We supply consumables and instruments to hospital, research and teaching laboratories. We want our own hand-held, adjustable, single-channel air-displacement pipette for 2 to 20 µL.

1. The user sets any volume from 2 to 20 µL in steps of 0.1 µL and reads it as digits. The setting takes 10 to 40 N mm and must not wander in use.
2. Accuracy follows ISO 8655-2: systematic error no more than 0.2 µL over the range. Between 4 and 40 °C the stroke itself may shift the volume by at most 0.1 µL from its value at 22 °C.
3. It takes our 200 µL-class filter tips: 52 mm long, bore 5.2 mm at the rim and narrowing 0.07 mm per mm, collar Ø6.8 mm, seated 7 mm deep. Fitting a tip, and ejecting it with the same hand, each take 25 N at most.
4. The thumb needs no more than 8 N to the dispensing point. After a clear step in force, at least 5 µL of extra air clears the last drop, at no more than 30 N.
5. With a tip on, it reaches 95 mm deep into a tube of 12 mm bore.
6. Without a tip it is at most 245 mm long and weighs at most 80 g. It stays on the hand when the grip relaxes.
7. The outside is wiped with 70% ethanol. The parts that enter tubes come off for cleaning and bear steam at 121 °C.
8. Our service desk can shift the delivered volume by at least 1 µL either way without changing the digits.
9. We expect to sell 50,000 a year. Factory cost, assembled and without a tip, should stay under €20.

The designer's answer:

**What the numbers ask for**

The smallest step is 0.1 µL and the whole error allowance is 0.2 µL, so hundredths of a millimetre matter in the stroke. The load cases are 30 N on the plunger, 25 N on the ejector and the roughly 20 N up the snout that the tip's taper fit needs. I keep the 30 N away from the setting thread.

**Piston, seal and setting**

| Choice | Taken | Alternative | Why the alternative loses |
|---|---|---|---|
| Piston | Ø1.785, 8 mm stroke | Ø2.5, 4.1 mm stroke | 0.1 µL becomes 0.02 mm instead of 0.04 mm |
| Seal | O-ring stands still, rod slides | seal rides on the piston | the moulded bore, not a ground rod, would set the volume |
| Setting | 18 turns, digit rings | one turn, dial on the button | 0.1 µL becomes 2°, or 0.3 mm at the button's rim |
| Ejector | its own pusher | third step of the plunger | 23 N at blow-out plus about 14 N for the tip exceeds 30 N |
| Plunger shank | acetal | steel | drifts with temperature, see below |

The rod's area is π/4 × 1.785² = 2.50 mm², so 8 mm sweeps 20 µL. A thread of 0.4 mm pitch gives 1 µL a turn, and ten clicks a turn give the step.

The fixed seal also serves the cost target. The snout needs no precision bore along the stroke, so it can be moulded instead of turned.

**Two stops the thumb can tell apart**

The piston spring holds the volume nut up against the counter's cover. This is the upper stop. Turning the button screws the spindle through the nut, which cannot turn, and changes the height at which stem and piston rest. At 2 µL the button therefore sits 7.2 mm lower than at 20 µL.

Going down, the stem meets a sprung sleeve. The piston spring gives 0.31 N/mm × 20 mm = 6.2 N there. The blow-out spring is already compressed 9 mm at 1.31 N/mm, which adds 11.8 N, and that is the step. After 3 mm more the sleeve lands on a web in the handle. The springs then total 7.2 + 15.7 = 22.9 N. The blow-out force runs from stem to sleeve to web, so the spindle carries only the piston spring and the seal's drag.

**A stroke that ignores the weather**

The distance between the stops runs through about 48 mm of PP handle and 30 mm of polycarbonate counter, less the sleeve. It grows by about 7 µm/K. A steel shank and spindle grow by 74 mm × 17 × 10⁻⁶ = 1.3 µm/K. Over 18 K the difference is 0.1 mm, or about 0.25 µL, which breaks the limit. An acetal shank over a short steel spindle grows by about 6 µm/K and nearly cancels the drift.

**Counting and holding the setting**

The spindle's 5.5 mm hexagon slides through the tenths ring and turns it. At least 2.8 mm stays fully engaged at every position. Two teeth on a ring turn an eight-tooth pinion a quarter turn, which moves the next ring by one digit. Between carries, a plain disc locks the pinion.

A sprung click ring drops ten teeth into notches in the tenths ring. Its spring gives 0.27 N/mm × 10.9 mm = 2.9 N when lifted. On 40° flanks at 3.8 mm radius, with a friction of 0.2, that takes about 14 N mm. Keys, hub seat and thread bring it to between 20 and 26 N mm. A 20 N wave washer holds the counter up on seven ribs of the handle against the click spring, so the upper stop stays put.

**A snout that reaches into tubes**

The cone is 81.5 mm long below the handle, and the ejector collar slides over it. Up to 109 mm above the tip's end nothing is wider than Ø8.7. The O-ring sits in the cone's lower half, 35 mm above its end. Its gap is (3.8 − 1.785)/2 = 1.01 mm for a 1.2 mm cord, a squeeze of 16%.

The push of fitting a tip goes from the cone into the nut guide's flange and a shoulder of the handle. Two cross pins take the pull of ejecting.

**Materials and processes at 50,000 a year**

Moulds pay at this volume, so metal is kept for the setting thread and its clip, the piston, the pins and the springs.

| Pieces | Material | Process and what it asks |
|---|---|---|
| Handle | PP | moulding; two long cores with draft, side splits for hook and window |
| Hook insert, button, nut guide, ejector collar | PP | moulding; snaps that flex, side actions for barbs, flange and latch |
| Stem | acetal | moulded over the spindle; fluted to even the wall |
| Piston head | acetal | moulded over the rod |
| Sleeve, bush, press ring, pusher | acetal | moulding; square stop faces |
| Number rings, pinions | acetal | precision moulding; short teeth without draft |
| Click ring | PA6 | precision moulding |
| Counter cup and cover | PC | moulding, polished where clear |
| Calibration nut | PBT-GF30 | moulding; thread formed in side splits |
| Tip cone | PVDF | moulding; no parting line across the taper |
| Spindle; volume nut | stainless 303; brass | hexagon bar, sawn and turned |
| Piston rod | stainless 316 | wire, centreless ground and polished |
| Pinion pin | stainless 304 | wire, cut and tumbled |
| Five coil springs | stainless 301 | coiled |

Bought parts are the E-clip, the wave washer, two grooved pins, the FKM seal and the EPDM ring that holds the calibration nut by friction.

**Order of assembly**

1. Load pin, rings and pinions into the cup at 20.0 and snap the cover in.
2. From above, fit blow-out spring, sleeve and calibration nut. From below, slide in click spring, click ring and counter, and hold them there.
3. Pass the plunger down through sleeve and counter; screw on the volume nut and fit the clip.
4. Add wave washer and nut guide and drive the cross pins. Snap on button and hook insert.
5. Load the cone with seal, press ring, seal spring, bush, piston spring and greased piston; screw it in.
6. Slide in the pusher with its spring, hold it down and latch the collar.
7. Leak-test, weigh doses and calibrate.

**Check against the brief**

| Need | Verdict |
|---|---|
| 2–20 µL, 0.1 µL steps, digits | met; the end stops lie at 1.5 and 20.5 µL |
| Setting torque 10–40 N mm | peaks of 20 to 26 by calculation; to be tested |
| Setting does not wander | to be tested |
| Error ≤ 0.2 µL | to be tested by weighing; 0.003 mm on the rod's diameter alone is 0.07 µL at 20 µL; the acetal shank's swelling with moisture is still to be worked out |
| Drift ≤ 0.1 µL | about 1 µm/K left over 18 K, or 0.05 µL, by calculation; to be tested |
| Our tips, seated 7 mm deep | the Ø4.75 cone meets a bore of 5.2 − 7 × 0.07 = 4.71 mm, so 0.04 mm of press; seal to be tested |
| Tip fitting and ejecting ≤ 25 N | estimated at 19 N and 16 N; to be tested |
| Dispensing point ≤ 8 N | 6.2 N from the spring, about 6.6 N with seal friction; friction to be tested |
| Extra air ≥ 5 µL | met: 7.5 µL, and 5.6 µL with the calibration nut a full turn down |
| Blow-out ≤ 30 N | about 23 N; friction to be tested |
| Reach 95 mm in a 12 mm bore | met: 109 mm at Ø8.7 |
| Length ≤ 245 mm | met: 218.5 mm with the dial at its upper end |
| Mass ≤ 80 g | estimated at 66 g; to be weighed |
| Stays on the relaxed hand | a hook lies over the index finger; to be tested |
| Ethanol, steam | cone and collar come off; both to be tested |
| Recalibration ≥ 1 µL each way | met: one turn is 0.75 mm, or 1.9 µL |
| Cost < €20 | not costed; parts and assembly must be priced before release; served by moulded parts, snaps, overmoulding and the unmachined snout |

**Weak spots, accepted or open**

- No stop ends the calibration nut's working range, and its setting changes the blow-out travel.
- The collar has some side play when it is down, so it needs lead-ins for the way back. Taking it off needs a small tool to spread the latch.
- The handle does not go in the autoclave.
- Not accepted but open: the clear polycarbonate behind the window needs an ethanol stress test. If it cracks, the cup needs another clear plastic.
- M5 × 0.4 is not a stock thread, so it needs its own tools.
- Twenty moulded parts mean a large tooling bill before the first sale.

design.py (build123d, millimetres) builds the pieces and their assembly, and ends with product, the parts list, where each made piece names the folder of its shop programs. Its other words: bodies: what moves as one, the first standing still; joins: how the copies of a body hold; joints: a tree, each at 0 in the pose drawn; holds_by: the pair that keeps a setting, or hand, or load; loose: taken away before the rest moves; flexible: thin and springy; stops: copies that meet at the end of a range; couples: gears, screws, belts and cables; followers: pushed along until they touch; springs: their two ends; order: each copy with the way it comes from, and how far; show: about six seconds of the product at work; stands: false if it is held, hung or bolted down; prop: only held or worked on; pushed: stays until it is moved on; yearly: how many are made in a year; spec: the ratings, loads, sizes and flows of such a product. Part 1 of 2:

FILE: design.py
"""Adjustable single-channel air-displacement pipette, 2-20 µL, set to 20.0, with a filter tip."""
from math import acos, cos, degrees, radians, sin, tan

from build123d import *


DRAFT = 0.009  # half a degree a side
PLAY, HEX_PLAY = 0.1, 0.06  # a side, in moulded running and slip fits; less round drawn bar, which is never over size
UP = (Align.CENTER, Align.CENTER, Align.MIN)
DOWN = (Align.CENTER, Align.CENTER, Align.MAX)

# Metering: 2.5 µL a millimetre, 1 µL a turn, ten clicks a turn
ROD_D, ROD_L, ROD_NECK = 1.785, 67, 0.2
SCREW_D, PITCH, TURNS = 5, 0.4, 18
STROKE, BLOW_OUT = 8, 3
OVERRUN = PITCH / 2  # the end stops lie half a turn beyond 2.0 and 20.0

# Handle. Levels are heights above its lower face; pairs are (at the lower face, at the top)
HANDLE_Z, HANDLE_H = 126.5, 121
FRONT_R = (11.4, 11.9)
HALF_W = (10.8, 11.2)
FLAT_X, BACK_X, FACET, EDGE_R = (-3.4, 4.2), 10, 2.3, 0.5
CREST_H, CREST_SLOPE, HOOK_KNEE_X, HOOK_R, HOOK_FALL = 116.2, 0.16, -25, 15.5, 57
HOOK_ROWS = [(-6.5, 9.1, 103.4, 102.2), (-9, 8.4, 107.8, 106), (-12, 7.9, 112.2, 109.2), (-16, 7.5, 115.7, 111.6),
             (-21, 7.1, 116.9, 112.6), (-25.5, 6.4, 115.3, 111.7), (-29.5, 5.4, 111.6, 108.8),
             (-32, 4.3, 108.2, 106.3), (-33.5, 2.8, 106.3, 105.4)]  # x, half width, level of the edge and of the belly
INSERT_X, INSERT_W, INSERT_T = (-9.6, -29.4), (5.2, 3.4), 1.6
PEG_X, PEG_L, PEG_W, PEG_END = -21.5, 3, 2.2, 112.8
PEG_CATCH, PEG_BARB, PRONG_T = 1.7, 0.35, 0.7
WINDOW_W, WINDOW_L, WINDOW_H, WINDOW_BEVEL = 6, 22.5, 41.2, 1.5
CHANNEL_H, CHANNEL_X, CHANNEL_W, CHANNEL_WALL = 97.9, (17, 18.7), (8.1, 8.4), 1.55
WAY_X, WAY_W = 10.75, 5.35  # the pusher's way at the lower face: its floor and half width
BORE_R, SLOT_W = 9.26, 4.2  # counter bore and half width of the pinion slot at the lower face
RIB_R, RIB_W = (7.2, 6.9), (1.2, 1.8)  # crest and width of the ribs above the counter, at their lower and upper ends
WEB_H, WEB_T, WEB_HOLE = 90, 2, 6.8
LUG_H, LUG_T, LUG_X, LUG_W, PILOT_D, PILOT_L = 80, 2.5, 13.4, 1.6, 2, 5  # seat of the ejector spring
SEAT_H, SEAT_R = 2, 9.7  # shoulder of the nut guide
DOWEL_D, DOWEL_L, DOWEL_H, DOWEL_X, DOWEL_END = 2, 16, 5, 6.7, 7.4  # its two pins, driven in from the rear
CAL_D, CAL_PITCH, CAL_L, CAL_THREAD_L, CAL_THREAD_H = 17, 0.75, 10, 7, (102, 110.5)
CAL_BORE, CAL_MOUTH, CAL_LEAD_H = 17.2, 17.7, (114.1, 114.7)  # plain bore over the thread, and its lead-in
FRICTION_BORE, FRICTION_CORD, FRICTION_Z = 15.5, 1, 8.5

# Plunger. Its acetal shank grows with warmth as the handle and the counter do between the two stops, so that the stroke stays
STEM_D, STEM_H, STEM_L, HEAD_D, HEAD_L = 10, 102.5, 32, 13, 5.8
BUTTON_D, BUTTON_AF, BUTTON_L, BUTTON_H, BUTTON_BEAD, RIB_T = 18.2, 17.1, 7.8, 129, 0.31, 1.4
HEX_AF, HEX_L, SPINDLE_H, END_D, RELIEF_L = 5.5, 10, 19.5, 4.4, 1.6
CLIP_D, CLIP_T, CLIP_OD, CLIP_GAP = 3.2, 0.6, 7, 2.7  # DIN 6799
NUT_AF, NUT_L, STOP_H = 10, 6, 28  # STOP_H: the upper stop
SHANK_D, TANG_D, TANG_L, TANG_NECK_D, TANG_NECK = 5.2, 3, 7, 2.4, (4.5, 5.7)  # the shank is moulded over the knurled tang
NUT_FACE = 10.6  # end faces inside their chamfers
THREAD_FROM = STOP_H - NUT_L - OVERRUN - SPINDLE_H
SHOULDER = STOP_H + TURNS * PITCH + OVERRUN - SPINDLE_H
HEX_TOP = SHOULDER + HEX_L
SHANK_L = STEM_H - SPINDLE_H - HEX_TOP
SLEEVE_H, SLEEVE_L, SLEEVE_FLANGE = WEB_H + BLOW_OUT, 11.5, 1.5
SLEEVE_FLOOR = STEM_H - STROKE - SLEEVE_H
CAL_H = SLEEVE_H + SLEEVE_L
GUIDE_FLOOR = STOP_H - NUT_L - STROKE - BLOW_OUT - 1
WAVE_OD, WAVE_ID, WAVE_T, WAVE_L = 15.6, 12.8, 0.2, 0.9  # presses the counter, which is the upper stop, on the handle's ribs
GUIDE_TOP, GUIDE_RIM = STOP_H - WAVE_L, 0.5

# Counter
MODULE, RING_TEETH, PINION_TEETH, BACKLASH = 0.6, 20, 8, 0.1
PINION_X = MODULE * (RING_TEETH + PINION_TEETH) / 2
DRUM_R, RING_TIP_R, CARRY_R, PINION_TIP_R = 7.3, 6.6, 6.45, 3
RING_PITCH, TENS_H = 6, 39.8
UNITS_H, TENTHS_H = TENS_H + RING_PITCH, TENS_H + 2 * RING_PITCH
DRUM_L, LOCK_L, CARRY_L, GEAR_L = 2.6, 1, 1.1, 1.2
HUB_R, HUB_BORE, HUB_END_H, DRIVE_H = 4.35, 6.6, 29.2, 39  # the tenths ring's hub; its hexagon lies under DRIVE_H
TENTHS_RISE, NECK_R, JOURNAL_R, HUB_SEAT, HUB_FLOAT = 1.3, 4.8, 4.3, 1.2, 0.4
COVER_T, CUP_L, CUP_R, CUP_T, PIN_D, LUG_TIP = 1.8, 28.2, 7.6, 1.7, 1.5, 10.2
RIM_L, CATCH, CATCH_X, CATCH_W, CATCH_Z = 2.3, 0.4, 4.7, 2.4, 1  # four barbs on the cover's rim snap into the cup
CATCH_LEDGE = COVER_T + CATCH_Z + 2 * PLAY  # the barbs' undersides, with room to snap home
CUP_H = STOP_H + COVER_T
MOUTH_R = CUP_R + DRAFT * (CUP_L - CUP_T)
TENS_L = TENS_H - CUP_H - RIM_L - PLAY
COUNTER_TOP = CUP_H + CUP_L
PIN_L, PIN_HOLE, PIN_SOCKET, PIN_FLOOR = 28.5, PIN_D + 0.05, 2, 1.2

# Click: a sprung ring that cannot turn drops its teeth into the notched upper end of the tenths ring
CLICKS, NOTCH, FLANK, CLICK_LIFT = 10, 0.8, 40, 0.65
CLICK_R, CLICK_T, CLICK_GAP, CLICK_FORK = 7, 1.5, 0.2, (8.2, 4)
CROWN_H = COUNTER_TOP + 1.5
CLICK_H = CROWN_H + CLICK_GAP

# Tip 200 and tip cone 200: the cone is 4.75 across its end face and seats 7 deep, with 0.04 of press
TIP_L, TIP_BORE, TIP_D, TIP_COLLAR, TIP_WALL, ORIFICE = 52, 5.2, 6.8, 10, 0.45, 0.45
NOSE_D, TAPER, TAPER_L, SEAT_DEPTH = 4.75, 0.07, 10, 7  # the cone ends at the standard depth in the tip
TIP_BAND, TIP_EASE = 1.5, 0.04  # the tip seals on a band round the cone's end; its bore is eased above it
TIP_BODY = TIP_L - TAPER_L  # length of the liquid cone
FILTER_Z, FILTER_L = 22, 4.5
CONE_Z = TIP_L - SEAT_DEPTH
BARREL_D, CONE_AF, CONE_HEX_L = 6.6, 11, 7.5
CONE_L = HANDLE_Z - CONE_Z
CONE_THREAD, CONE_PITCH, CONE_THREAD_L = 10, 1, GUIDE_FLOOR
WAIST, SEAL_SEAT, SEAL_BORE, CONE_BORE = 14, 35, 3.8, 6.8
ORING_BORE, ORING_CORD, GLAND_L, PRESS_RING_L = 1.7, 1.2, 1.34, 3  # squeezed 16%, and run in silicone grease
BUSH_T, BUSH_TAIL, DISC_T, PISTON_HEAD_L, HEAD_FLOOR = 1.5, 3, 2.5, 7, 1.3
SEAL_H, BUSH_H = SEAL_SEAT - CONE_L, -CONE_HEX_L

# Ejector
COLLAR_L, COLLAR_D, COLLAR_BORE, COLLAR_WALL = 73.2, (7.6, 8.7), 5.85, 1.15
FUNNEL_H, BELL_X, BELL = (-17, -11), 1.8, (9.5, 8.3)  # the collar's oval head: centre and half axes
LEDGE_H, LEDGE_X, LEDGE_W = 1.6, 15, 3.9
ARROW_X, ARROW_W, ARROW_WEB, ARROW_L = (9.7, 10.8, 13.7), 3.65, 2, 3  # back plate and arrowhead on the ledge
ARROW_LEAD, MOUTH_LEAD_R, MOUTH_LEAD_L = 0.7, (6.3, 6.9), 1.2  # lead-ins: on its way back the collar passes the guide's flange and the cone's hexagon
FORK_H, BARB_H, BARB, UNDERCUT = 15, 4.1, 0.7, tan(radians(15))  # the pusher's forked end hooks under it
PUSHER_PLAY, PUSHER_WALL = 0.2, 1.2  # the play is that at the end of the stroke
FOOT_H = LEDGE_H + 0.35  # room for the latch to snap home
EJECT, PAD_X, PAD_W, PAD_WALL = 10, 25.6, 7, 1.5
PAD_H = CHANNEL_H + EJECT
TIP_GAP = HANDLE_Z - COLLAR_L - TIP_L
PUSHER_X = WAY_X + DRAFT * EJECT + PLAY
EJECT_SPRING_X = LUG_X - LUG_W

# Springs: wire, outside diameter, active coils, free length, fitted length
PISTON_SPRING = (0.55, 6.1, 15, 35, SPINDLE_H - DISC_T - BUSH_H - BUSH_T)
SEAL_SPRING = (0.4, 3.6, 28, 42, BUSH_H - BUSH_TAIL - SEAL_H - GLAND_L - PRESS_RING_L)
BLOW_OUT_SPRING = (1.1, 15.2, 3.5, 22, CAL_H - SLEEVE_FLANGE - WEB_H)
CLICK_SPRING = (0.8, 13.2, 7, 37, WEB_H - WEB_T - CLICK_H - CLICK_T)
EJECTOR_SPRING = (0.4, 2 * LUG_W, 34, 35, PAD_H - LUG_H)


def turned(*points):
    """A solid of revolution about z, from (radius, height) points; a third number rounds that corner."""
    half = Face(Wire.make_polygon([(r, 0, z) for r, z, *_ in points]))
    for r, z, corner in (point for point in points if len(point) == 3):
        half = half.fillet_2d(corner, half.vertices().sort_by_distance((r, 0, z))[:1])
    return Solid.revolve(half, 360, Axis.Z)


def polar(r, angle):
    return r * cos(radians(angle)), r * sin(radians(angle))


def bore_r(h):
    return BORE_R - DRAFT * h


def slot_w(h):
    return SLOT_W - DRAFT * h


def hub_r(h):
    return HUB_R - DRAFT * (TENTHS_H - h)


def way_x(h):
    return WAY_X - DRAFT * h


def way_back(h):
    return CHANNEL_X[0] - CHANNEL_WALL + (CHANNEL_X[1] - CHANNEL_X[0]) * h / CHANNEL_H


def crest(x):
    return CREST_H - CREST_SLOPE * x


def channel_section(h, front, back, half_w, lean, corner, crown=0.0):
    """A section of the ejector channel or the pusher, narrowing by lean to its rounded back."""
    with BuildSketch(Plane.XY.offset(h)) as section:
        ridge = [(back + crown, 0)] if crown else []
        Polygon((front, -half_w), (back, lean - half_w), *ridge, (back, half_w - lean), (front, half_w), align=None)
        fillet([v for v in section.vertices() if v.X > front + 1 and abs(v.Y) > 1], corner)
    return section.sketch.face()


def under_crest(lift=0.0):
    """All that lies under the handle's top line, which runs on over the hook."""
    knee = (HOOK_KNEE_X, crest(HOOK_KNEE_X))
    foot = (knee[0] - 25, knee[1] - 25 * tan(radians(HOOK_FALL)))
    with BuildPart() as room:
        with BuildSketch(Plane.XZ) as side:
            Polygon((foot[0], -30), (45, -30), (45, crest(45)), knee, foot, align=None)
            fillet(side.vertices().sort_by(Axis.Y)[-1], HOOK_R)
            if lift:
                offset(amount=lift, kind=Kind.INTERSECTION)
        extrude(amount=40, both=True)
    return room.part


def insert_prism(play=0.0):
    (near, far), (wide, narrow) = INSERT_X, INSERT_W
    with BuildPart() as prism:
        with BuildSketch(Plane.XY.offset(HANDLE_H + 2)) as plan:
            Polygon((near - play, wide - play), (far + play, narrow - play), (far + play, play - narrow), (near - play, play - wide), align=None)
            fillet(plan.vertices(), 3 - play)
        extrude(amount=-15)
    return prism.part


def handle_lower_room():
    """Counter bore with its seven stop ribs, the nut guide's shoulder and the pinion slot."""
    top, slot_top, rib_at = WEB_H - WEB_T, LUG_H - LUG_T, 8.5
    rib_end, rib_root = (Wire.make_rect(2 * (rib_at - r), width) for r, width in zip(RIB_R, RIB_W))
    with BuildPart() as room:
        add(turned((0, 0), (SEAT_R, 0), (SEAT_R - 2 * DRAFT * SEAT_H, SEAT_H), (bore_r(SEAT_H), SEAT_H), (bore_r(top), top, 0.8), (0, top)))
        with Locations((0, 0, COUNTER_TOP)), PolarLocations(rib_at, 7, start_angle=60, angular_range=240, endpoint=True):
            add(Solid.make_loft([rib_end, Pos(0, 0, top - COUNTER_TOP) * rib_root], ruled=True), mode=Mode.SUBTRACT)
        for h in (0, slot_top):
            with BuildSketch(Plane.XY.offset(h)):
                Rectangle(WAY_X + 0.1 + DRAFT * (slot_top - h), 2 * slot_w(h), align=(Align.MIN, Align.CENTER))
                Rectangle(LUG_X + 0.1 + DRAFT * (slot_top - h), 2 * (LUG_W + 0.1 + DRAFT * (slot_top - h)), align=(Align.MIN, Align.CENTER))
        loft(ruled=True)
    return room.part


def dowel_holes():
    with BuildPart() as holes:
        with BuildSketch(Plane.XZ.offset(DOWEL_END)), Locations((-DOWEL_X, DOWEL_H), (DOWEL_X, DOWEL_H)):
            Circle(DOWEL_D / 2)
        extrude(amount=-2 * DOWEL_L)
    return holes.part


def handle_upper_room():
    """Blow-out spring's well, the calibration thread, and the friction ring's bore with its lead-in."""
    well, (start, end) = CAL_D / 2 - 0.45, CAL_THREAD_H
    return turned((0, WEB_H - WEB_T), (WEB_HOLE / 2, WEB_H - WEB_T), (WEB_HOLE / 2, WEB_H), (well - 0.15, WEB_H, 0.3), (well, start),
                  (CAL_D / 2, start), (CAL_D / 2, end), (CAL_BORE / 2, end + PLAY), (CAL_BORE / 2 + DRAFT * (CAL_LEAD_H[0] - end), CAL_LEAD_H[0]),
                  (CAL_MOUTH / 2, CAL_LEAD_H[1]), (CAL_MOUTH / 2 + DRAFT * (HANDLE_H - CAL_LEAD_H[1]), HANDLE_H), (0, HANDLE_H))


def hook_room():
    """The hook's recess, pocket and peg hole."""
    with BuildPart() as room:
        add(insert_prism())
        add(under_crest(-INSERT_T / 2), mode=Mode.SUBTRACT)
        with BuildSketch(Plane.XY.offset(HANDLE_H), mode=Mode.PRIVATE) as mouth:  # coring under the insert
            with Locations((-14.5, 0)):
                RectangleRounded(7.6, 7.6, 1.5)
        pocket = extrude(mouth.sketch, amount=-12, taper=1, mode=Mode.PRIVATE)
        add(split(pocket, Plane((-14.5, 0, 113.4), z_dir=(0.5, 0, 1)), mode=Mode.PRIVATE))
        with BuildSketch(Plane.XY.offset(PEG_END + PEG_CATCH)), Locations((PEG_X, 0)):
            Rectangle(PEG_L + 2 * PLAY, PEG_W + 2 * PLAY)
        extrude(amount=6, taper=-1)
    return room.part


def barb_pocket():
    """The opening in the hook's belly, in which the insert's barbs catch."""
    with BuildPart() as room:
        with BuildSketch(Plane.XY.offset(PEG_END + PEG_CATCH)), Locations((PEG_X, 0)):
            Rectangle(PEG_L + 2 * PEG_BARB + 0.8, PEG_W + 0.4)
        extrude(amount=-6, taper=-1)
    return room.part


def handle_way():
    """The pusher's way, and the open step above the channel."""
    with BuildPart() as room:
        loft([channel_section(h, way_x(h), way_back(h), WAY_W + DRAFT * h, 0.1, 1.7) for h in (0, CHANNEL_H)], ruled=True)
        with BuildSketch(Plane.XZ):
            Polygon((way_x(CHANNEL_H), CHANNEL_H), (45, CHANNEL_H), (45, HANDLE_H), (way_x(HANDLE_H), HANDLE_H), align=None)
        extrude(amount=40, both=True)
    return room.part


def make_handle():
    with BuildPart() as channel:
        loft([channel_section(h, BACK_X - 2, x - 0.15, w, 1.2, 2.5, crown=0.15) for h, x, w in zip((0, CHANNEL_H), CHANNEL_X, CHANNEL_W)], ruled=True)
        fillet([e for f in channel.faces().filter_by(Axis.Z) for e in f.edges() if e.center().X > BACK_X], EDGE_R)
    with BuildPart() as handle:
        for h, r, w in [(0, FRONT_R[0] - 0.4, HALF_W[0] - 0.4), *zip((0.6, HANDLE_H), FRONT_R, HALF_W)]:
            with BuildSketch(Plane.XY.offset(h)):
                with BuildLine():
                    ThreePointArc((FLAT_X[0], w), (-r, 0), (FLAT_X[0], -w))
                    Polyline((FLAT_X[0], -w), (FLAT_X[1], -w), (BACK_X, FACET - w), (BACK_X, w - FACET), (FLAT_X[1], w), (FLAT_X[0], w))
                make_face()
        loft(ruled=True)
        # finger hook
        for x, w, edge, belly in HOOK_ROWS:
            with BuildSketch(Plane.YZ.offset(x)):
                with BuildLine():
                    ThreePointArc((-w, edge), (0, belly), (w, edge))
                    Polyline((w, edge), (w, HANDLE_H + 1), (-w, HANDLE_H + 1), (-w, edge))
                make_face()
        loft()
        add(under_crest(), mode=Mode.INTERSECT)
        top = [e for f in handle.faces() if f.normal_at().Z > 0.3 for e in f.edges()]
        fillet([e for e in top if abs(e.center().Y) > 2], EDGE_R)
        add(channel.part)
        add(handle_way(), mode=Mode.SUBTRACT)
        with Locations((BACK_X - 0.5, 0, LUG_H)):
            Box(LUG_X - BACK_X + 0.5, 2 * LUG_W, LUG_T, align=(Align.MIN, Align.CENTER, Align.MAX))
        with Locations((EJECT_SPRING_X, 0, LUG_H)):  # pilot of the ejector spring
            add(turned((0, 0), (PILOT_D / 2, 0), (PILOT_D / 2 - 0.1, PILOT_L - 2), (0.5, PILOT_L), (0, PILOT_L)))
        add([handle_lower_room(), handle_upper_room(), hook_room(), barb_pocket(), dowel_holes()], mode=Mode.SUBTRACT)
        # bevelled window
        for depth, flare in ((HALF_W[1], WINDOW_BEVEL), (HALF_W[1] - 1.7, 0), (7, -0.05)):
            with BuildSketch(Plane.XZ.offset(depth)), Locations((0, WINDOW_H)):
                RectangleRounded(WINDOW_W + 2 * flare, WINDOW_L + 2 * flare, 0.4)
        loft(ruled=True, mode=Mode.SUBTRACT)
    return handle.part


def make_hook_insert():
    side, barb = PEG_L / 2, PEG_L / 2 + PLAY + PEG_BARB
    with BuildPart() as insert:
        with Locations((-PEG_X, 0, -PEG_END)):
            add(insert_prism(0.1))
            add(under_crest(INSERT_T / 2), mode=Mode.INTERSECT)
            add(under_crest(-INSERT_T / 2), mode=Mode.SUBTRACT)
        with BuildSketch(Plane.XZ):  # two prongs; the slope of their barbs draws the insert home
            Polygon((side - PRONG_T, 0), (side - 0.1, 0), (barb, 1.1), (barb, PEG_CATCH - PEG_BARB / 2), (side, PEG_CATCH + PLAY / 2),
                    (side, 5.4), (side - PRONG_T, 5.4), align=None)
            mirror(about=Plane.YZ)
        extrude(amount=PEG_W / 2, both=True)
    return insert.part


def make_button():
    r, socket, ceiling = BUTTON_D / 2, HEAD_D / 2, STEM_H + STEM_L - BUTTON_H
    with BuildPart() as button:
        with BuildSketch(Plane.XZ) as half:
            with BuildLine():
                Polyline((2, BUTTON_L), (0, BUTTON_L), (0, 0), (r - 0.3, 0), (r, 0.3), (r - 0.12, BUTTON_L - 0.9))
                TangentArc((2, BUTTON_L), (r - 0.12, BUTTON_L - 0.9), tangent=(1, 0))
            make_face()
            fillet(half.vertices().sort_by(Axis.X)[-2], 1.7)
        revolve(axis=Axis.Z)
        # eight grip flats
        with BuildSketch():
            RegularPolygon(BUTTON_AF / 2, 8, major_radius=False)
        extrude(amount=BUTTON_L + 1, taper=1, mode=Mode.INTERSECT)
        # socket with a snap bead and a driving rib
        add(turned((0, 0), (socket + 0.05, 0), (socket, 0.6), (socket - BUTTON_BEAD, 1.4), (socket - BUTTON_BEAD, 1.8), (socket, 2),
                   (socket - 0.06, ceiling, 0.4), (0, ceiling)), mode=Mode.SUBTRACT)
        with Locations((0, 0, ceiling)):
            Box(HEAD_D - 2, RIB_T, 2, align=DOWN)
    return button.part


def make_stem():
    r, head, shank, top = STEM_D / 2, HEAD_D / 2, SHANK_D / 2, SHANK_L + STEM_L
    neck, groove = top - HEAD_L, SHANK_L + BUTTON_H - STEM_H
    with BuildPart() as stem:
        add(turned((0, 0), (shank, 0), (shank, SHANK_L, 0.5), (r - 0.2, SHANK_L), (r, SHANK_L + 0.2), (r, neck, 0.4), (head - 0.05, neck),
                   (head - 0.05, groove + 0.6), (head - BUTTON_BEAD - 0.02, groove + 1.3), (head - BUTTON_BEAD - 0.02, groove + 1.8), (head, groove + 2.01),
                   (head - 0.05, top - 0.7), (head - 0.4, top), (4.5, top), (4.4, neck + 2), (3.1, neck + 1), (2.8, SHANK_L + 2.5, 1), (0, SHANK_L + 2.5)))
        with Locations((0, 0, top)):  # slot for the button's rib
            Box(HEAD_D + 1, RIB_T + 0.1, 2.2, align=DOWN, mode=Mode.SUBTRACT)
        for side in (1, -1):  # two flutes core the shank
            with BuildSketch(Plane((0, side * (shank + PLAY), (SHANK_L + TANG_L) / 2), x_dir=(1, 0, 0), z_dir=(0, side, 0))):
                RectangleRounded(2.8, SHANK_L - TANG_L - 4, 1)
            extrude(amount=-0.8, taper=30, mode=Mode.SUBTRACT)
        with Locations((0, 0, -HEX_TOP)):
            add(make_spindle(), mode=Mode.SUBTRACT)
    return stem.part


SPINDLE_PROFILE = [(0.6, 0), (END_D / 2, 0.5), (END_D / 2, THREAD_FROM - CLIP_T - 0.05), (CLIP_D / 2, THREAD_FROM - CLIP_T - 0.05),
                   (CLIP_D / 2, THREAD_FROM), (END_D / 2, THREAD_FROM), (SCREW_D / 2, THREAD_FROM + (SCREW_D - END_D) / 2), (SCREW_D / 2, SHOULDER - RELIEF_L),
                   (END_D / 2, SHOULDER - RELIEF_L), (END_D / 2, SHOULDER)]
TANG_PROFILE = [(d / 2, HEX_TOP + z) for d, z in ((TANG_D, 0), (TANG_D, TANG_NECK[0]), (TANG_NECK_D, TANG_NECK[0]), (TANG_NECK_D, TANG_NECK[1]),
                                                  (TANG_D, TANG_NECK[1]), (TANG_D, TANG_L), (0, TANG_L))]


def make_spindle():
    with BuildPart() as spindle:
        add(turned((0, 0), *SPINDLE_PROFILE, *TANG_PROFILE))
        with BuildSketch(Plane.XY.offset(SHOULDER)):
            RegularPolygon(HEX_AF / 2, 6, major_radius=False)
        extrude(amount=HEX_L)
    return spindle.part


def make_volume_nut():
    r = NUT_FACE / 2
    with BuildPart() as nut:
        with BuildSketch():
            RegularPolygon(NUT_AF / 2, 6, major_radius=False)
        extrude(amount=NUT_L)
        add(turned((SCREW_D / 2, 0), (r, 0), (r + 0.6, 0.6), (r + 0.6, NUT_L - 0.6), (r, NUT_L), (SCREW_D / 2, NUT_L)), mode=Mode.INTERSECT)
    return nut.part


def make_e_clip():  # DIN 6799
    with BuildPart() as clip:
        with BuildSketch():
            Circle(CLIP_OD / 2)
            Circle(CLIP_D / 2, mode=Mode.SUBTRACT)
            Rectangle(CLIP_OD, CLIP_GAP, align=(Align.MIN, Align.CENTER), mode=Mode.SUBTRACT)
        extrude(amount=CLIP_T)
    return clip.part


def make_calibration_nut():
    bore, r = STEM_D / 2 + PLAY, CAL_D / 2
    groove, low, high = CAL_BORE / 2 - 0.8 * FRICTION_CORD, FRICTION_Z - 0.65, FRICTION_Z + 0.65  # the friction ring is squeezed by a fifth
    with BuildPart() as nut:
        add(turned((bore + DRAFT * CAL_L, 0), (r - 0.5, 0), (r, 0.5), (r, CAL_THREAD_L), (r - PLAY, CAL_THREAD_L), (r - PLAY, low),
                   (groove, low), (groove, high), (r - PLAY, high), (r - PLAY, CAL_L), (bore, CAL_L)))
        with Locations((0, 0, CAL_L)), PolarLocations(6.4, 4, start_angle=45):  # holes for the pin key
            Cylinder(0.6, 2.5, align=DOWN, mode=Mode.SUBTRACT)
    return nut.part


def make_stop_sleeve():
    hole, under = WEB_HOLE / 2, SLEEVE_L - SLEEVE_FLANGE
    with BuildPart() as sleeve:
        add(turned((hole, 0), (6.2, 0), (6.3, under, 0.2), (7.8, under), (7.8, SLEEVE_L), (5.3, SLEEVE_L), (5.2, SLEEVE_FLOOR, 0.3), (hole, SLEEVE_FLOOR)))
    return sleeve.part


def toothed(teeth, tip_r, angles):
    """A root disc with involute teeth at the given angles."""
    pitch_r = MODULE * teeth / 2
    base_r, root_r = pitch_r * cos(radians(20)), pitch_r - 1.2 * MODULE
    involute = lambda r: degrees(tan(acos(base_r / r)) - acos(base_r / r))
    half = lambda r: 90 / teeth - degrees(BACKLASH / 2 / pitch_r) + involute(pitch_r) - involute(r)
    flank = (base_r, (base_r + tip_r) / 2, tip_r)
    with BuildSketch() as wheel:
        Circle(root_r)
        for a in angles:
            with BuildLine():
                for side in (1, -1):
                    ThreePointArc(*(polar(r, a + side * half(r)) for r in flank))
                ThreePointArc(polar(tip_r, a + half(tip_r)), polar(tip_r, a), polar(tip_r, a - half(tip_r)))
                Polyline(polar(base_r, a + half(base_r)), (0, 0), polar(base_r, a - half(base_r)))
            make_face()
    return wheel.sketch


def ring_gear():
    return toothed(RING_TEETH, RING_TIP_R, range(9, 360, 18))


def drum(length):
    """A number ring's drum, smooth for its printed numerals."""
    return turned((0, -length), (DRUM_R - DRAFT * length, -length), (DRUM_R, 0), (0, 0))


def carry_works():
    """Under a drum: locking disc with one notch, and two carry teeth."""
    with BuildPart() as part:
        with BuildSketch(Plane.XY.offset(-DRUM_L)):
            add(toothed(RING_TEETH, CARRY_R, (9, 27)))
            with BuildLine():
                ThreePointArc(polar(CARRY_R, 9), polar(CARRY_R, 198), polar(CARRY_R, 27))
                Polyline(polar(CARRY_R, 27), (0, 0), polar(CARRY_R, 9))
            make_face()
        extrude(amount=-LOCK_L)
        with BuildSketch(Plane.XY.offset(-DRUM_L - LOCK_L)):
            add(toothed(RING_TEETH, CARRY_R, (9, 27)))
        extrude(amount=-CARRY_L)
    return part.part


def click_vees(crown):
    """The click's radial notches, or its teeth, for a tenths ring that ends at the height crown."""
    half, inner = NOTCH / tan(radians(FLANK)), HUB_BORE / 2 - PLAY
    with BuildPart() as vees:
        for k in range(CLICKS):
            with BuildSketch(Plane.YZ.rotated((0, 0, 360 * k / CLICKS)).offset(inner)), Locations((0, crown)):
                Polygon((0, -NOTCH), (half, 0), (half, CLICK_GAP), (-half, CLICK_GAP), (-half, 0), align=None)
        extrude(amount=NECK_R - inner)
    return vees.part


def make_tenths_ring():
    """Its hub runs in the cup, stands in the cover, and is the axle of the other two rings."""
    end, drive, top, bore = HUB_END_H - TENTHS_H, DRIVE_H - TENTHS_H, CROWN_H - TENTHS_H, HUB_BORE / 2
    shoulder = COUNTER_TOP - CUP_T - HUB_FLOAT - TENTHS_H
    with BuildPart() as ring:
        add([drum(DRUM_L), carry_works()])
        with BuildSketch():  # ticks at the half steps, beside the numerals
            Circle(DRUM_R)
            with PolarLocations(DRUM_R, CLICKS):
                Rectangle(0.5, 0.5, mode=Mode.SUBTRACT)
        extrude(amount=TENTHS_RISE)
        add(turned((0, end), (hub_r(HUB_END_H), end), (HUB_R, 0), (NECK_R + DRAFT * shoulder, 0), (NECK_R, shoulder),
                   (JOURNAL_R, shoulder), (JOURNAL_R - DRAFT * (top - shoulder), top), (0, top)))
        add(click_vees(top), mode=Mode.SUBTRACT)
        add(turned((4.9, TENTHS_RISE), (5, -1.2, 0.35), (6, -1.2, 0.35), (6.1, TENTHS_RISE)), mode=Mode.SUBTRACT)
        add(turned((0, drive - 0.6), (bore - 0.6, drive - 0.6), (bore, drive), (bore + DRAFT * (top - drive), top), (0, top)), mode=Mode.SUBTRACT)
        with BuildSketch(Plane.XY.offset(drive)):  # the spindle slides in it
            RegularPolygon(HEX_AF / 2 + HEX_PLAY, 6, major_radius=False)
        extrude(amount=end - drive, taper=-0.52, mode=Mode.SUBTRACT)
    return ring.part


def make_units_ring():
    with BuildPart() as ring:
        add([drum(DRUM_L), carry_works()])
        extrude(ring_gear(), amount=GEAR_L)
        add(turned((0, -RING_PITCH), *((hub_r(UNITS_H + z) + PLAY, z) for z in (-RING_PITCH, GEAR_L)), (0, GEAR_L)), mode=Mode.SUBTRACT)
    return ring.part


def make_tens_ring():
    seat = hub_r(TENS_H) + PLAY
    with BuildPart() as ring:
        add(drum(TENS_L))
        extrude(ring_gear(), amount=GEAR_L)
        add(turned((0, -TENS_L), (5.6, -TENS_L), (5.5, -1.5, 0.5), (seat, -1.5), (seat, GEAR_L), (0, GEAR_L)), mode=Mode.SUBTRACT)
    return ring.part


def make_carry_pinion():
    with BuildPart() as pinion:
        extrude(toothed(PINION_TEETH, PINION_TIP_R, range(0, 360, 45)), amount=GEAR_L + CARRY_L - 0.3)
        extrude(toothed(PINION_TEETH, PINION_TIP_R, range(45, 360, 90)), amount=RING_PITCH - DRUM_L - 0.3)
        Hole(PIN_D / 2 + PLAY)
    return pinion.part


def make_pinion_pin():
    with BuildPart() as pin:
        Cylinder(PIN_D / 2, PIN_L, align=UP)
    return pin.part


def make_click_ring():
    """It slides between the handle's ribs, and a pilot on its back centres the spring."""
    wire, outer, *_ = CLICK_SPRING
    pilot, top = outer / 2 - wire - 2 * PLAY, CLICK_T + 2
    with BuildPart() as ring:
        with BuildSketch():
            # a fork on the front rib and a key in the slot opposite share the torque
            Rectangle(*CLICK_FORK, align=(Align.MAX, Align.CENTER))
            Rectangle(BORE_R, RIB_W[0] + 3 * PLAY, align=(Align.MAX, Align.CENTER), mode=Mode.SUBTRACT)
            Rectangle(LUG_TIP - PLAY, 2 * slot_w(CLICK_H + top) - 2 * PLAY, align=(Align.MIN, Align.CENTER))
            Circle(CLICK_R)
        extrude(amount=CLICK_T)
        add(turned((pilot - 1.2, CLICK_T), (pilot, CLICK_T), (pilot - 0.2, top), (pilot - 1.1, top)))
        add(click_vees(-CLICK_GAP))
        split(bisect_by=Plane.XY.offset(-CLICK_GAP - CLICK_LIFT))  # the teeth are blunt, and bear on their flanks
        Hole(WEB_HOLE / 2)
    return ring.part


def pin_lug(h, thickness):
    """The lug of the cup or the cover that holds the pinion pin and keys the counter in the handle's slot."""
    with BuildPart() as lug:
        with Locations((CUP_R - 1, 0)):
            Box(LUG_TIP - CUP_R + 1, 2 * slot_w(h) - 2 * PLAY, thickness, align=(Align.MIN, Align.CENTER, Align.MIN))
    return lug.part


def cup_opening():
    """The gap in the cup's wall through which the pinions reach the rings."""
    ceiling, gap = CUP_L - CUP_T, 2 * slot_w(COUNTER_TOP) - 2 * PLAY
    with BuildPart() as room:
        for z, less in ((0, 0), (ceiling, DRAFT * ceiling)):
            with BuildSketch(Plane.XY.offset(z)):
                Rectangle(LUG_TIP + 0.5 - less, gap + 2 * (DRAFT * ceiling - less), align=(Align.MIN, Align.CENTER))
        loft(ruled=True)
    return room.part


def catch_windows(play=0.0, reach=4):
    with BuildPart() as room:
        with BuildSketch(Plane.XZ.offset(CATCH_X)), Locations((-CATCH_X, CATCH_Z), (CATCH_X, CATCH_Z)):
            Rectangle(CATCH_W - 2 * play, RIM_L - CATCH_Z + PLAY, align=(Align.CENTER, Align.MIN))
        extrude(amount=reach)
        mirror(about=Plane.XZ)
    return room.part


def make_counter_cup():  # glazes the window
    ceiling = CUP_L - CUP_T
    with BuildPart() as cup:
        add(turned((MOUTH_R, 0), (bore_r(CUP_H) - PLAY, 0), (bore_r(COUNTER_TOP) - PLAY, CUP_L), (JOURNAL_R + PLAY, CUP_L),
                   (JOURNAL_R + PLAY, ceiling), (CUP_R, ceiling)))
        add([cup_opening(), catch_windows()], mode=Mode.SUBTRACT)
        with Locations((0, 0, ceiling)):
            add(pin_lug(COUNTER_TOP, PIN_SOCKET + 0.9))
        with Locations((PINION_X, 0, ceiling)):
            Cylinder(PIN_HOLE / 2, PIN_SOCKET, align=UP, mode=Mode.SUBTRACT)
    return cup.part


def make_counter_cover():
    hole, r, rim, ledge, top = hub_r(CUP_H) + PLAY, bore_r(CUP_H) - PLAY, MOUTH_R - PLAY / 2, CATCH_LEDGE, COVER_T + RIM_L
    floor = HUB_END_H - STOP_H  # takes the click spring's thrust from the tenths ring
    with BuildPart() as cover:
        add(turned((CUP_R, ledge), (MOUTH_R + CATCH, ledge), (MOUTH_R + CATCH, ledge + 0.3), (CUP_R, top)))
        with Locations((0, 0, COVER_T)):
            add(catch_windows(2 * PLAY), mode=Mode.INTERSECT)
        add(turned((WEB_HOLE / 2, 0), (r, 0), (r, COVER_T), (rim, COVER_T), (rim, top), (6.4, top), (6.3, floor + HUB_SEAT, 0.4),
                   (hole, floor + HUB_SEAT), (hole, floor), (WEB_HOLE / 2, floor)))
        add(pin_lug(CUP_H, COVER_T))
        with Locations((PINION_X, 0, PIN_FLOOR)):
            Cylinder(1.7, top - PIN_FLOOR, align=UP)
            Cylinder(PIN_HOLE / 2, top, align=UP, mode=Mode.SUBTRACT)
    return cover.part


def make_wave_washer():  # three waves, at its working height
    wave = (WAVE_L - WAVE_T) / 2
    rims = [Edge.make_spline([(*polar(d / 2, a), wave + wave * cos(radians(3 * a))) for a in range(0, 360, 10)], periodic=True) for d in (WAVE_ID, WAVE_OD)]
    with BuildPart() as washer:
        extrude(Face.make_surface_from_curves(*rims), amount=WAVE_T, dir=(0, 0, 1))
    return washer.part


def make_dowel():  # ISO 8740; the three ridges that grip its hole are left off
    with BuildPart() as dowel:
        Cylinder(DOWEL_D / 2, DOWEL_L, align=UP)
        chamfer(dowel.edges().filter_by(GeomType.CIRCLE), 0.2)
    return dowel.part


def make_nut_guide():
    """Two lands seat in the handle's tapered bore. The flange takes the push of fitting a tip, and two cross pins the pull of ejecting."""
    tube, flange, recess, rim = 7.3, SEAT_R - PLAY, WAVE_OD / 2 + 0.2, GUIDE_TOP + GUIDE_RIM
    low, high, under = DOWEL_H - 1.9, DOWEL_H + 2.4, GUIDE_TOP - 2.5
    with BuildPart() as guide:
        add(turned((CONE_THREAD / 2, 0), (6.2, 0), (6.5, 0.3), (flange, 0.3), (flange, SEAT_H), (tube, SEAT_H),
                   (tube, low), (bore_r(low), low), (bore_r(high), high), (tube, high),
                   (tube, under), (bore_r(under), under), (bore_r(rim), rim), (recess, rim), (recess, GUIDE_TOP),
                   (6.1, GUIDE_TOP), (CONE_THREAD / 2, GUIDE_TOP - 1)))
        with Locations((LUG_TIP, 0, GUIDE_TOP)):  # key in the handle's slot
            Box(LUG_TIP - tube, 2 * slot_w(STOP_H) - 2 * PLAY, GUIDE_TOP - under, align=(Align.MAX, Align.CENTER, Align.MAX))
        with BuildSketch(Plane.XY.offset(GUIDE_FLOOR)):
            RegularPolygon(NUT_AF / 2 + HEX_PLAY, 6, major_radius=False)
        extrude(amount=GUIDE_TOP - GUIDE_FLOOR, taper=-0.5, mode=Mode.SUBTRACT)
        add(dowel_holes(), mode=Mode.SUBTRACT)
    return guide.part


def make_tip_cone():
    bush, top = CONE_L - CONE_HEX_L, CONE_L + CONE_THREAD_L
    with BuildPart() as cone:
        add(turned((0, 0), (NOSE_D / 2, 0, 0.2), ((NOSE_D + TAPER * TAPER_L) / 2, TAPER_L),
                   (BARREL_D / 2, bush - 7.5), (CONE_AF / 2 - 0.2, bush), (CONE_THREAD / 2, CONE_L), (CONE_THREAD / 2, top), (0, top)))
        with BuildSketch(Plane.XY.offset(CONE_L)):  # spanner hexagon
            RegularPolygon(CONE_AF / 2, 6, major_radius=False)
        extrude(amount=-CONE_HEX_L, taper=0.6)
        # air passage, cylinder, seal seat and spring room
        add(turned((0, 0), (1.05, 0), (1.05 - DRAFT * WAIST, WAIST), (0.94, WAIST), (0.94 + DRAFT * (SEAL_SEAT - WAIST), SEAL_SEAT), (SEAL_BORE / 2, SEAL_SEAT),
                   (SEAL_BORE / 2 + DRAFT * (bush - SEAL_SEAT), bush), (CONE_BORE / 2, bush), (CONE_BORE / 2 + DRAFT * (top - bush), top), (0, top)), mode=Mode.SUBTRACT)
    return cone.part


def make_o_ring(bore, cord):
    with BuildPart() as ring:
        Torus((bore + cord) / 2, cord / 2)
    return ring.part


def make_press_ring():  # its funnel finds the rod
    bore, r = ROD_D / 2 + PLAY, SEAL_BORE / 2 - PLAY
    with BuildPart() as ring:
        add(turned((bore, 0), (r, 0), (r, PRESS_RING_L), (bore + 0.4, PRESS_RING_L), (bore, PRESS_RING_L - 0.7)))
    return ring.part


def make_bush():
    bore, flange = ROD_D / 2 + PLAY, CONE_BORE / 2 - PLAY
    with BuildPart() as bush:
        add(turned((bore, -BUSH_TAIL), (2.1, -BUSH_TAIL), (2.15, 0), (flange, 0), (flange, BUSH_T), (2.4, BUSH_T), (2.3, BUSH_T + 2), (bore + 0.06, BUSH_T + 2)))
    return bush.part


ROD_PROFILE = [(ROD_D / 2 - less, -z) for less, z in ((0, 0), (0, 1.5), (ROD_NECK, 1.8), (ROD_NECK, 3), (0, 3.3), (0, ROD_L - 1), (0.35, ROD_L))]


def make_piston_rod():  # a neck keys the head, a lead-in spares the O-ring
    with BuildPart() as rod:
        add(turned((0, 0), *ROD_PROFILE, (0, -ROD_L)))
    return rod.part


def make_piston_head():
    with BuildPart() as head:
        add(turned((0, 0), (3.05, 0), (3.05, -DISC_T), (2.4, -DISC_T), (2.3, -PISTON_HEAD_L), (0, -PISTON_HEAD_L)))
        with Locations((0, 0, -HEAD_FLOOR)):
            add(make_piston_rod(), mode=Mode.SUBTRACT)
    return head.part


def make_spring(wire, outer, coils, free, fitted):
    with BuildPart() as spring:
        Cylinder(outer / 2, fitted, align=UP)
        Hole(outer / 2 - wire)
    return spring.part


def pusher_section(h, wall=0.0):
    low = h - EJECT  # the way narrows downward: each section fits where its stroke ends
    front = way_x(low) + PLAY - (1 if wall else 0)
    return channel_section(h, front, way_back(low) - PUSHER_PLAY - wall, WAY_W + DRAFT * low - PUSHER_PLAY - wall, 0.12, 1.6 - wall)


def barb_h(y):
    return BARB_H + UNDERCUT * (ARROW_W - y)


def pusher_room():
    """The hollow of the pusher: its trough and the coring of the pad."""
    point = ARROW_W - BARB
    with BuildPart() as room:
        loft([pusher_section(h, PUSHER_WALL) for h in (0, PAD_H)], ruled=True)
        for side in (1, -1):  # three ribs keep the spring over its seat
            for x, grow in ((8, 0), (17, 0.3)):
                with BuildSketch(Plane.YZ.offset(x)), Locations((side * (LUG_W + 0.85), (PAD_H + LUG_H) / 2 + 1)):
                    Rectangle(0.85 + grow, PAD_H - LUG_H + grow)
            loft(ruled=True, mode=Mode.SUBTRACT)
        with Locations((LUG_X + 0.3, 0, LUG_H + 1)):
            Box(3.5, 0.9, PAD_H - LUG_H, align=(Align.MIN, Align.CENTER, Align.MIN), mode=Mode.SUBTRACT)
        with BuildSketch(Plane.YZ):  # the fork's two hooks, which also bear on the ledge
            Polygon((point, 0), (WAY_W, 0), (WAY_W, barb_h(WAY_W)), (point, barb_h(point)), align=None)
            mirror(about=Plane.YZ)
        extrude(amount=LEDGE_X, mode=Mode.SUBTRACT)
        for x, half_w in ((9, PAD_W - PAD_WALL - 0.4), (PAD_X - 3.5, PAD_W - PAD_WALL - 1.6)):
            with BuildSketch(Plane.YZ.offset(x)), Locations((0, PAD_H + PAD_WALL + 0.02 * (x - 9))):
                Rectangle(2 * half_w, crest(x) - PAD_H - 2 * PAD_WALL - 0.3, align=(Align.CENTER, Align.MIN))
        loft(ruled=True)
    return room.part


def make_ejector_pusher():
    with BuildPart() as pusher:
        # thumb pad
        with BuildSketch(Plane.XY.offset(PAD_H - 1)) as plan:
            Polygon((5, -PAD_W - 0.2), (PAD_X, 0.9 - PAD_W), (PAD_X + 0.1, 0), (PAD_X, PAD_W - 0.9), (5, PAD_W + 0.2), align=None)
            fillet([v for v in plan.vertices() if v.X > 6 and abs(v.Y) > 1], 4.5)
            fillet(plan.vertices().sort_by(Axis.X)[-1], 30)
        extrude(amount=10)
        with BuildSketch(Plane.XZ):
            Polygon((5, PAD_H - 0.08), (30, PAD_H + 0.32), (30, crest(30) - 0.1), (5, crest(5) - 0.1), align=None)
        extrude(amount=10, both=True, mode=Mode.INTERSECT)
        rims = [f.edges() for f in pusher.faces() if abs(f.normal_at().Z) > 0.9]
        fillet([e for rim in rims for e in rim if e.center().X > 6], 1.3)
        split(bisect_by=Plane((PUSHER_X, 0, 0), z_dir=(1, 0, DRAFT)))
        # blade
        loft([pusher_section(h) for h in (0, PAD_H + 2)], ruled=True)
        split(bisect_by=Plane((WAY_X, 0, FOOT_H), z_dir=(-0.012, 0, 1)))
        add(pusher_room(), mode=Mode.SUBTRACT)
        with Locations((ARROW_X[2], 0, FORK_H)):  # the fork can spread only when it is pressed out of the channel
            Box(3, 2 * WAY_W, FORK_H, align=(Align.MIN, Align.CENTER, Align.MAX), mode=Mode.SUBTRACT)
    return pusher.part


def collar_body(wall=0.0):
    """The collar's tube, funnel and oval head; with a wall, the room inside."""
    lift = wall / 2
    neck_r = (COLLAR_BORE / 2 + DRAFT * (COLLAR_L + FUNNEL_H[0] + lift)) if wall else COLLAR_D[1] / 2
    with BuildPart() as body:
        with BuildSketch(Plane.XY.offset(FUNNEL_H[0] + lift)):
            Circle(neck_r)
        for h in (FUNNEL_H[1] + lift, 2 * wall):
            with BuildSketch(Plane.XY.offset(h)), Locations((BELL_X, 0)):
                Ellipse(*(axis - wall + 2 * DRAFT * h for axis in BELL))
        loft(ruled=True)
        end = [(COLLAR_BORE / 2, -COLLAR_L)] if wall else [(COLLAR_D[0] / 2 - 0.2, -COLLAR_L), (COLLAR_D[0] / 2, 1.5 - COLLAR_L)]
        add(turned((0, -COLLAR_L), *end, (neck_r, FUNNEL_H[0] + lift), (0, FUNNEL_H[0] + lift)))
        if wall:  # the mouth has a lead-in, and the wall is thickened under the ledge
            Cone(*MOUTH_LEAD_R, MOUTH_LEAD_L, align=DOWN)
            split(bisect_by=Plane((ARROW_X[0], 0, LEDGE_H), z_dir=(-1, 0, 2 * DRAFT)))
    return body.part


def latch_pockets():
    """The room for the fork's hooks, on both sides of the web under the arrowhead."""
    web, out = ARROW_WEB / 2, LEDGE_W + 0.5
    with BuildPart() as room:
        with BuildSketch(Plane.YZ.offset(ARROW_X[1])):
            Polygon((web, 0), (out, 0), (out, barb_h(out)), (web, barb_h(web)), align=None)
            mirror(about=Plane.YZ)
        extrude(amount=20)
    return room.part


def make_ejector_collar():
    (back, plate, front), top = ARROW_X, BARB_H + ARROW_L
    with BuildPart() as arrow:
        with BuildSketch(Plane.XZ):
            Polygon((back - 2 * DRAFT * LEDGE_H, 0), (front + PLAY, 0), (front, top), (back + ARROW_LEAD, top),
                    (back + 2 * DRAFT * (BARB_H - LEDGE_H), BARB_H), align=None)
        extrude(amount=LEDGE_W, both=True)
        with BuildSketch(Plane.YZ):  # the back plate widens to the ledge, and leads it into the handle's slot
            Polygon((0, 0), (LEDGE_W, 0), (LEDGE_W, LEDGE_H), (ARROW_W, BARB_H), (ARROW_W, BARB_H + 0.8), (ARROW_W - BARB - 0.4, top), (0, top), align=None)
            mirror(about=Plane.YZ)
        extrude(amount=LEDGE_X, mode=Mode.INTERSECT)
        add(latch_pockets(), mode=Mode.SUBTRACT)
    with BuildPart() as collar:
        add(collar_body())
        with BuildSketch(Plane.XZ):  # ledge that the pusher bears on
            Polygon((back - PLAY, LEDGE_H - 2), (LEDGE_X, LEDGE_H - 2), (LEDGE_X, LEDGE_H - PLAY), (plate, LEDGE_H), (back, LEDGE_H), align=None)
        extrude(amount=LEDGE_W, both=True)
        add(collar_body(COLLAR_WALL), mode=Mode.SUBTRACT)
        add(arrow.part)
    return collar.part


def tip_bore(z):
    throat = TIP_BORE - TAPER * (TIP_L - max(z, TIP_BODY))
    return ORIFICE + (throat - ORIFICE) * min(z / TIP_BODY, 1)

def make_tip():
    under, rim, band = TIP_L - TIP_COLLAR, TIP_L - 1, TIP_L - SEAT_DEPTH + TIP_BAND
    bore = [(tip_bore(z) / 2, z) for z in (0, TIP_BODY, band)] + [((tip_bore(z) + TIP_EASE) / 2, z) for z in (band + 0.3, TIP_L)]
    with BuildPart() as tip:
        with Locations((0, 0, under)), PolarLocations(0, 3, angular_range=180):  # ribs of the collar, which hangs in a rack
            add(Solid.make_loft([Wire.make_rect(TIP_D - 0.4, 0.5), Pos(0, 0, rim - under) * Wire.make_rect(TIP_D - 0.1, 0.7)], ruled=True))
        add(turned((0, 0), (ORIFICE / 2 + 0.3, 0), *((tip_bore(z) / 2 + TIP_WALL, z) for z in (TIP_BODY, rim)), (TIP_D / 2, rim), (TIP_D / 2, TIP_L), (0, TIP_L)))
        add(turned((0, 0), *bore, (0, TIP_L)), mode=Mode.SUBTRACT)
    return tip.part


def make_tip_filter():
    with BuildPart() as plug:
        Cone(tip_bore(FILTER_Z) / 2 + 0.02, tip_bore(FILTER_Z + FILTER_L) / 2 + 0.02, FILTER_L, align=UP)
    return plug.part


def level(h, x=0):
    return Location((x, 0, HANDLE_Z + h))


if __name__ == "__main__":
    pinion, dowel = make_carry_pinion(), make_dowel()
    assembly = Compound(children=[
        level(0) * make_handle(),  # Handle-1
        level(PEG_END, PEG_X) * make_hook_insert(),  # Hook insert-1
        level(BUTTON_H) * make_button(),  # Button-1
        level(STEM_H - SHANK_L) * make_stem(),  # Stem-1
        level(SPINDLE_H) * make_spindle(),  # Spindle-1
        level(STOP_H - NUT_L) * make_volume_nut(),  # Volume nut-1
        level(SPINDLE_H + THREAD_FROM - CLIP_T) * make_e_clip(),  # E-clip-1
        level(CAL_H) * make_calibration_nut(),  # Calibration nut-1
        level(CAL_H + FRICTION_Z) * make_o_ring(FRICTION_BORE, FRICTION_CORD),  # Friction ring-1
        level(SLEEVE_H) * make_stop_sleeve(),  # Stop sleeve-1
        level(WEB_H) * make_spring(*BLOW_OUT_SPRING),  # Blow-out spring-1
        level(CUP_H) * make_counter_cup(),  # Counter cup-1
        level(STOP_H) * make_counter_cover(),  # Counter cover-1
        level(CLICK_H) * make_click_ring(),  # Click ring-1
        level(CLICK_H + CLICK_T) * make_spring(*CLICK_SPRING),  # Click spring-1
        level(TENTHS_H) * make_tenths_ring(),  # Tenths ring-1
        level(UNITS_H) * make_units_ring(),  # Units ring-1
        level(TENS_H) * make_tens_ring(),  # Tens ring-1
        *[level(h + PLAY, PINION_X) * pinion for h in (UNITS_H, TENS_H)],  # Carry pinion
        level(STOP_H + PIN_FLOOR, PINION_X) * make_pinion_pin(),  # Pinion pin-1
        level(GUIDE_TOP) * Rot(Z=180) * make_wave_washer(),  # Wave washer-1
        level(0) * make_nut_guide(),  # Nut guide-1
        *[level(DOWEL_H, x) * Pos(Y=-DOWEL_END) * Rot(X=-90) * dowel for x in (-DOWEL_X, DOWEL_X)],  # Cross pin
        level(-CONE_L) * make_tip_cone(),  # Tip cone-1
        level(SEAL_H + GLAND_L / 2) * make_o_ring(ORING_BORE, ORING_CORD),  # O-ring-1
        level(SEAL_H + GLAND_L) * make_press_ring(),  # Press ring-1
        level(SEAL_H + GLAND_L + PRESS_RING_L) * make_spring(*SEAL_SPRING),  # Seal spring-1
        level(BUSH_H) * make_bush(),  # Bush-1
        level(BUSH_H + BUSH_T) * make_spring(*PISTON_SPRING),  # Piston spring-1
        level(SPINDLE_H) * make_piston_head(),  # Piston head-1
        level(SPINDLE_H - HEAD_FLOOR) * make_piston_rod(),  # Piston rod-1
        level(0) * make_ejector_pusher(),  # Ejector pusher-1
        level(LUG_H, EJECT_SPRING_X) * make_spring(*EJECTOR_SPRING),  # Ejector spring-1
        level(0) * make_ejector_collar(),  # Ejector collar-1
        Location() * make_tip(),  # Tip-1
        Location((0, 0, FILTER_Z)) * make_tip_filter(),  # Tip filter-1
    ])


def at(h, x=0, y=0):
    return [x, y, HANDLE_Z + h]


def made(folder, material, finish, **more):
    return {"folder": folder, "material": material, "finish": finish, **more}


def thread(male, d, pitch, start, end):
    return [{"male": male, "d": d, "pitch": pitch, "from": [0, 0, start], "to": [0, 0, end]}]


def put(name, way, travel):
    return {"put": [name], "from": way, "travel": travel}


def act(name, joint, grip, where, by, curve):
    return {"act": name, "joint": joint, "from": curve[0][0], "to": curve[-1][0], "grip": grip, "at": where, "hold": "Handle-1", "by": by,
            "curve": curve, "source": "worked"}


CLICK, SEAL, TAPER_FIT = ["Click ring-1", "Tenths ring-1"], ["O-ring-1", "Piston rod-1"], ["Tip-1", "Tip cone-1"]
ABOVE, BELOW = [0, 0, 1], [0, 0, -1]
POM, SPRING_WIRE = "acetal (POM)", "stainless spring steel 301"
WHITE, DARK, BLACK = "#f0f0f4 plastic", "#1d232b plastic", "black plastic"
FILTER_TIP = "disposable filter tip, 200 µL class, 52 long"
BUTTON_TOP = at(BUTTON_H + BUTTON_L)
DIAL = [-360 * OVERRUN / PITCH, 360 * (TURNS + OVERRUN / PITCH)]  # from 20.5 to 1.5
ONE_CLICK = [(0, 5), (1, 25), (10, 26), (11, 8), (25, 8), (26, -2), (35, -2)]  # degrees and N mm: up the flank, over the land, into the next notch

product = {
    "name": "Adjustable single-channel pipette, 2-20 µL",
    "yearly": 50000,
    "stands": False,
    "pieces": {
        "Handle": made("handle", "PP", WHITE, threads=thread(False, CAL_D, CAL_PITCH, *CAL_THREAD_H)),
        "Hook insert": made("hook_insert", "PP", DARK),
        "Button": made("button", "PP", DARK),
        "Stem": made("stem", POM, "#e2e2e8 plastic"),
        "Spindle": made("spindle", "stainless steel 303", "stainless steel", threads=thread(True, SCREW_D, PITCH, THREAD_FROM, SHOULDER - RELIEF_L)),
        "Volume nut": made("volume_nut", "brass C360", "brass", threads=thread(False, SCREW_D, PITCH, 0, NUT_L)),
        "E-clip": {"bought": "DIN6799 3.2", "finish": "stainless steel"},
        "Calibration nut": made("calibration_nut", "PBT-GF30", WHITE, threads=thread(True, CAL_D, CAL_PITCH, 0, CAL_THREAD_L)),
        "Friction ring": {"bought": "ORING 15.5x1", "material": "rubber EPDM", "finish": "black rubber"},
        "Stop sleeve": made("stop_sleeve", POM, WHITE),
        "Blow-out spring": made("blow_out_spring", SPRING_WIRE, "stainless steel"),
        "Counter cup": made("counter_cup", "PC", "clear"),
        "Counter cover": made("counter_cover", "PC", BLACK),
        "Click ring": made("click_ring", "PA6", WHITE),
        "Click spring": made("click_spring", SPRING_WIRE, "stainless steel"),
        "Tenths ring": made("tenths_ring", POM, BLACK),
        "Units ring": made("units_ring", POM, BLACK),
        "Tens ring": made("tens_ring", POM, BLACK),
        "Carry pinion": made("carry_pinion", POM, WHITE),
        "Pinion pin": made("pinion_pin", "stainless steel 304", "stainless steel"),
        "Wave washer": {"bought": "wave spring washer for bearing 625, 15.6 x 12.8 x 0.2, 20 N", "material": SPRING_WIRE, "finish": "stainless steel",
                        "grams": 0.1, "flexible": True},
        "Cross pin": {"bought": "grooved pin ISO 8740 2 x 16", "material": "stainless steel 303", "finish": "stainless steel", "grams": 0.4},
        "Nut guide": made("nut_guide", "PP", WHITE, threads=thread(False, CONE_THREAD, CONE_PITCH, 0, GUIDE_FLOOR)),
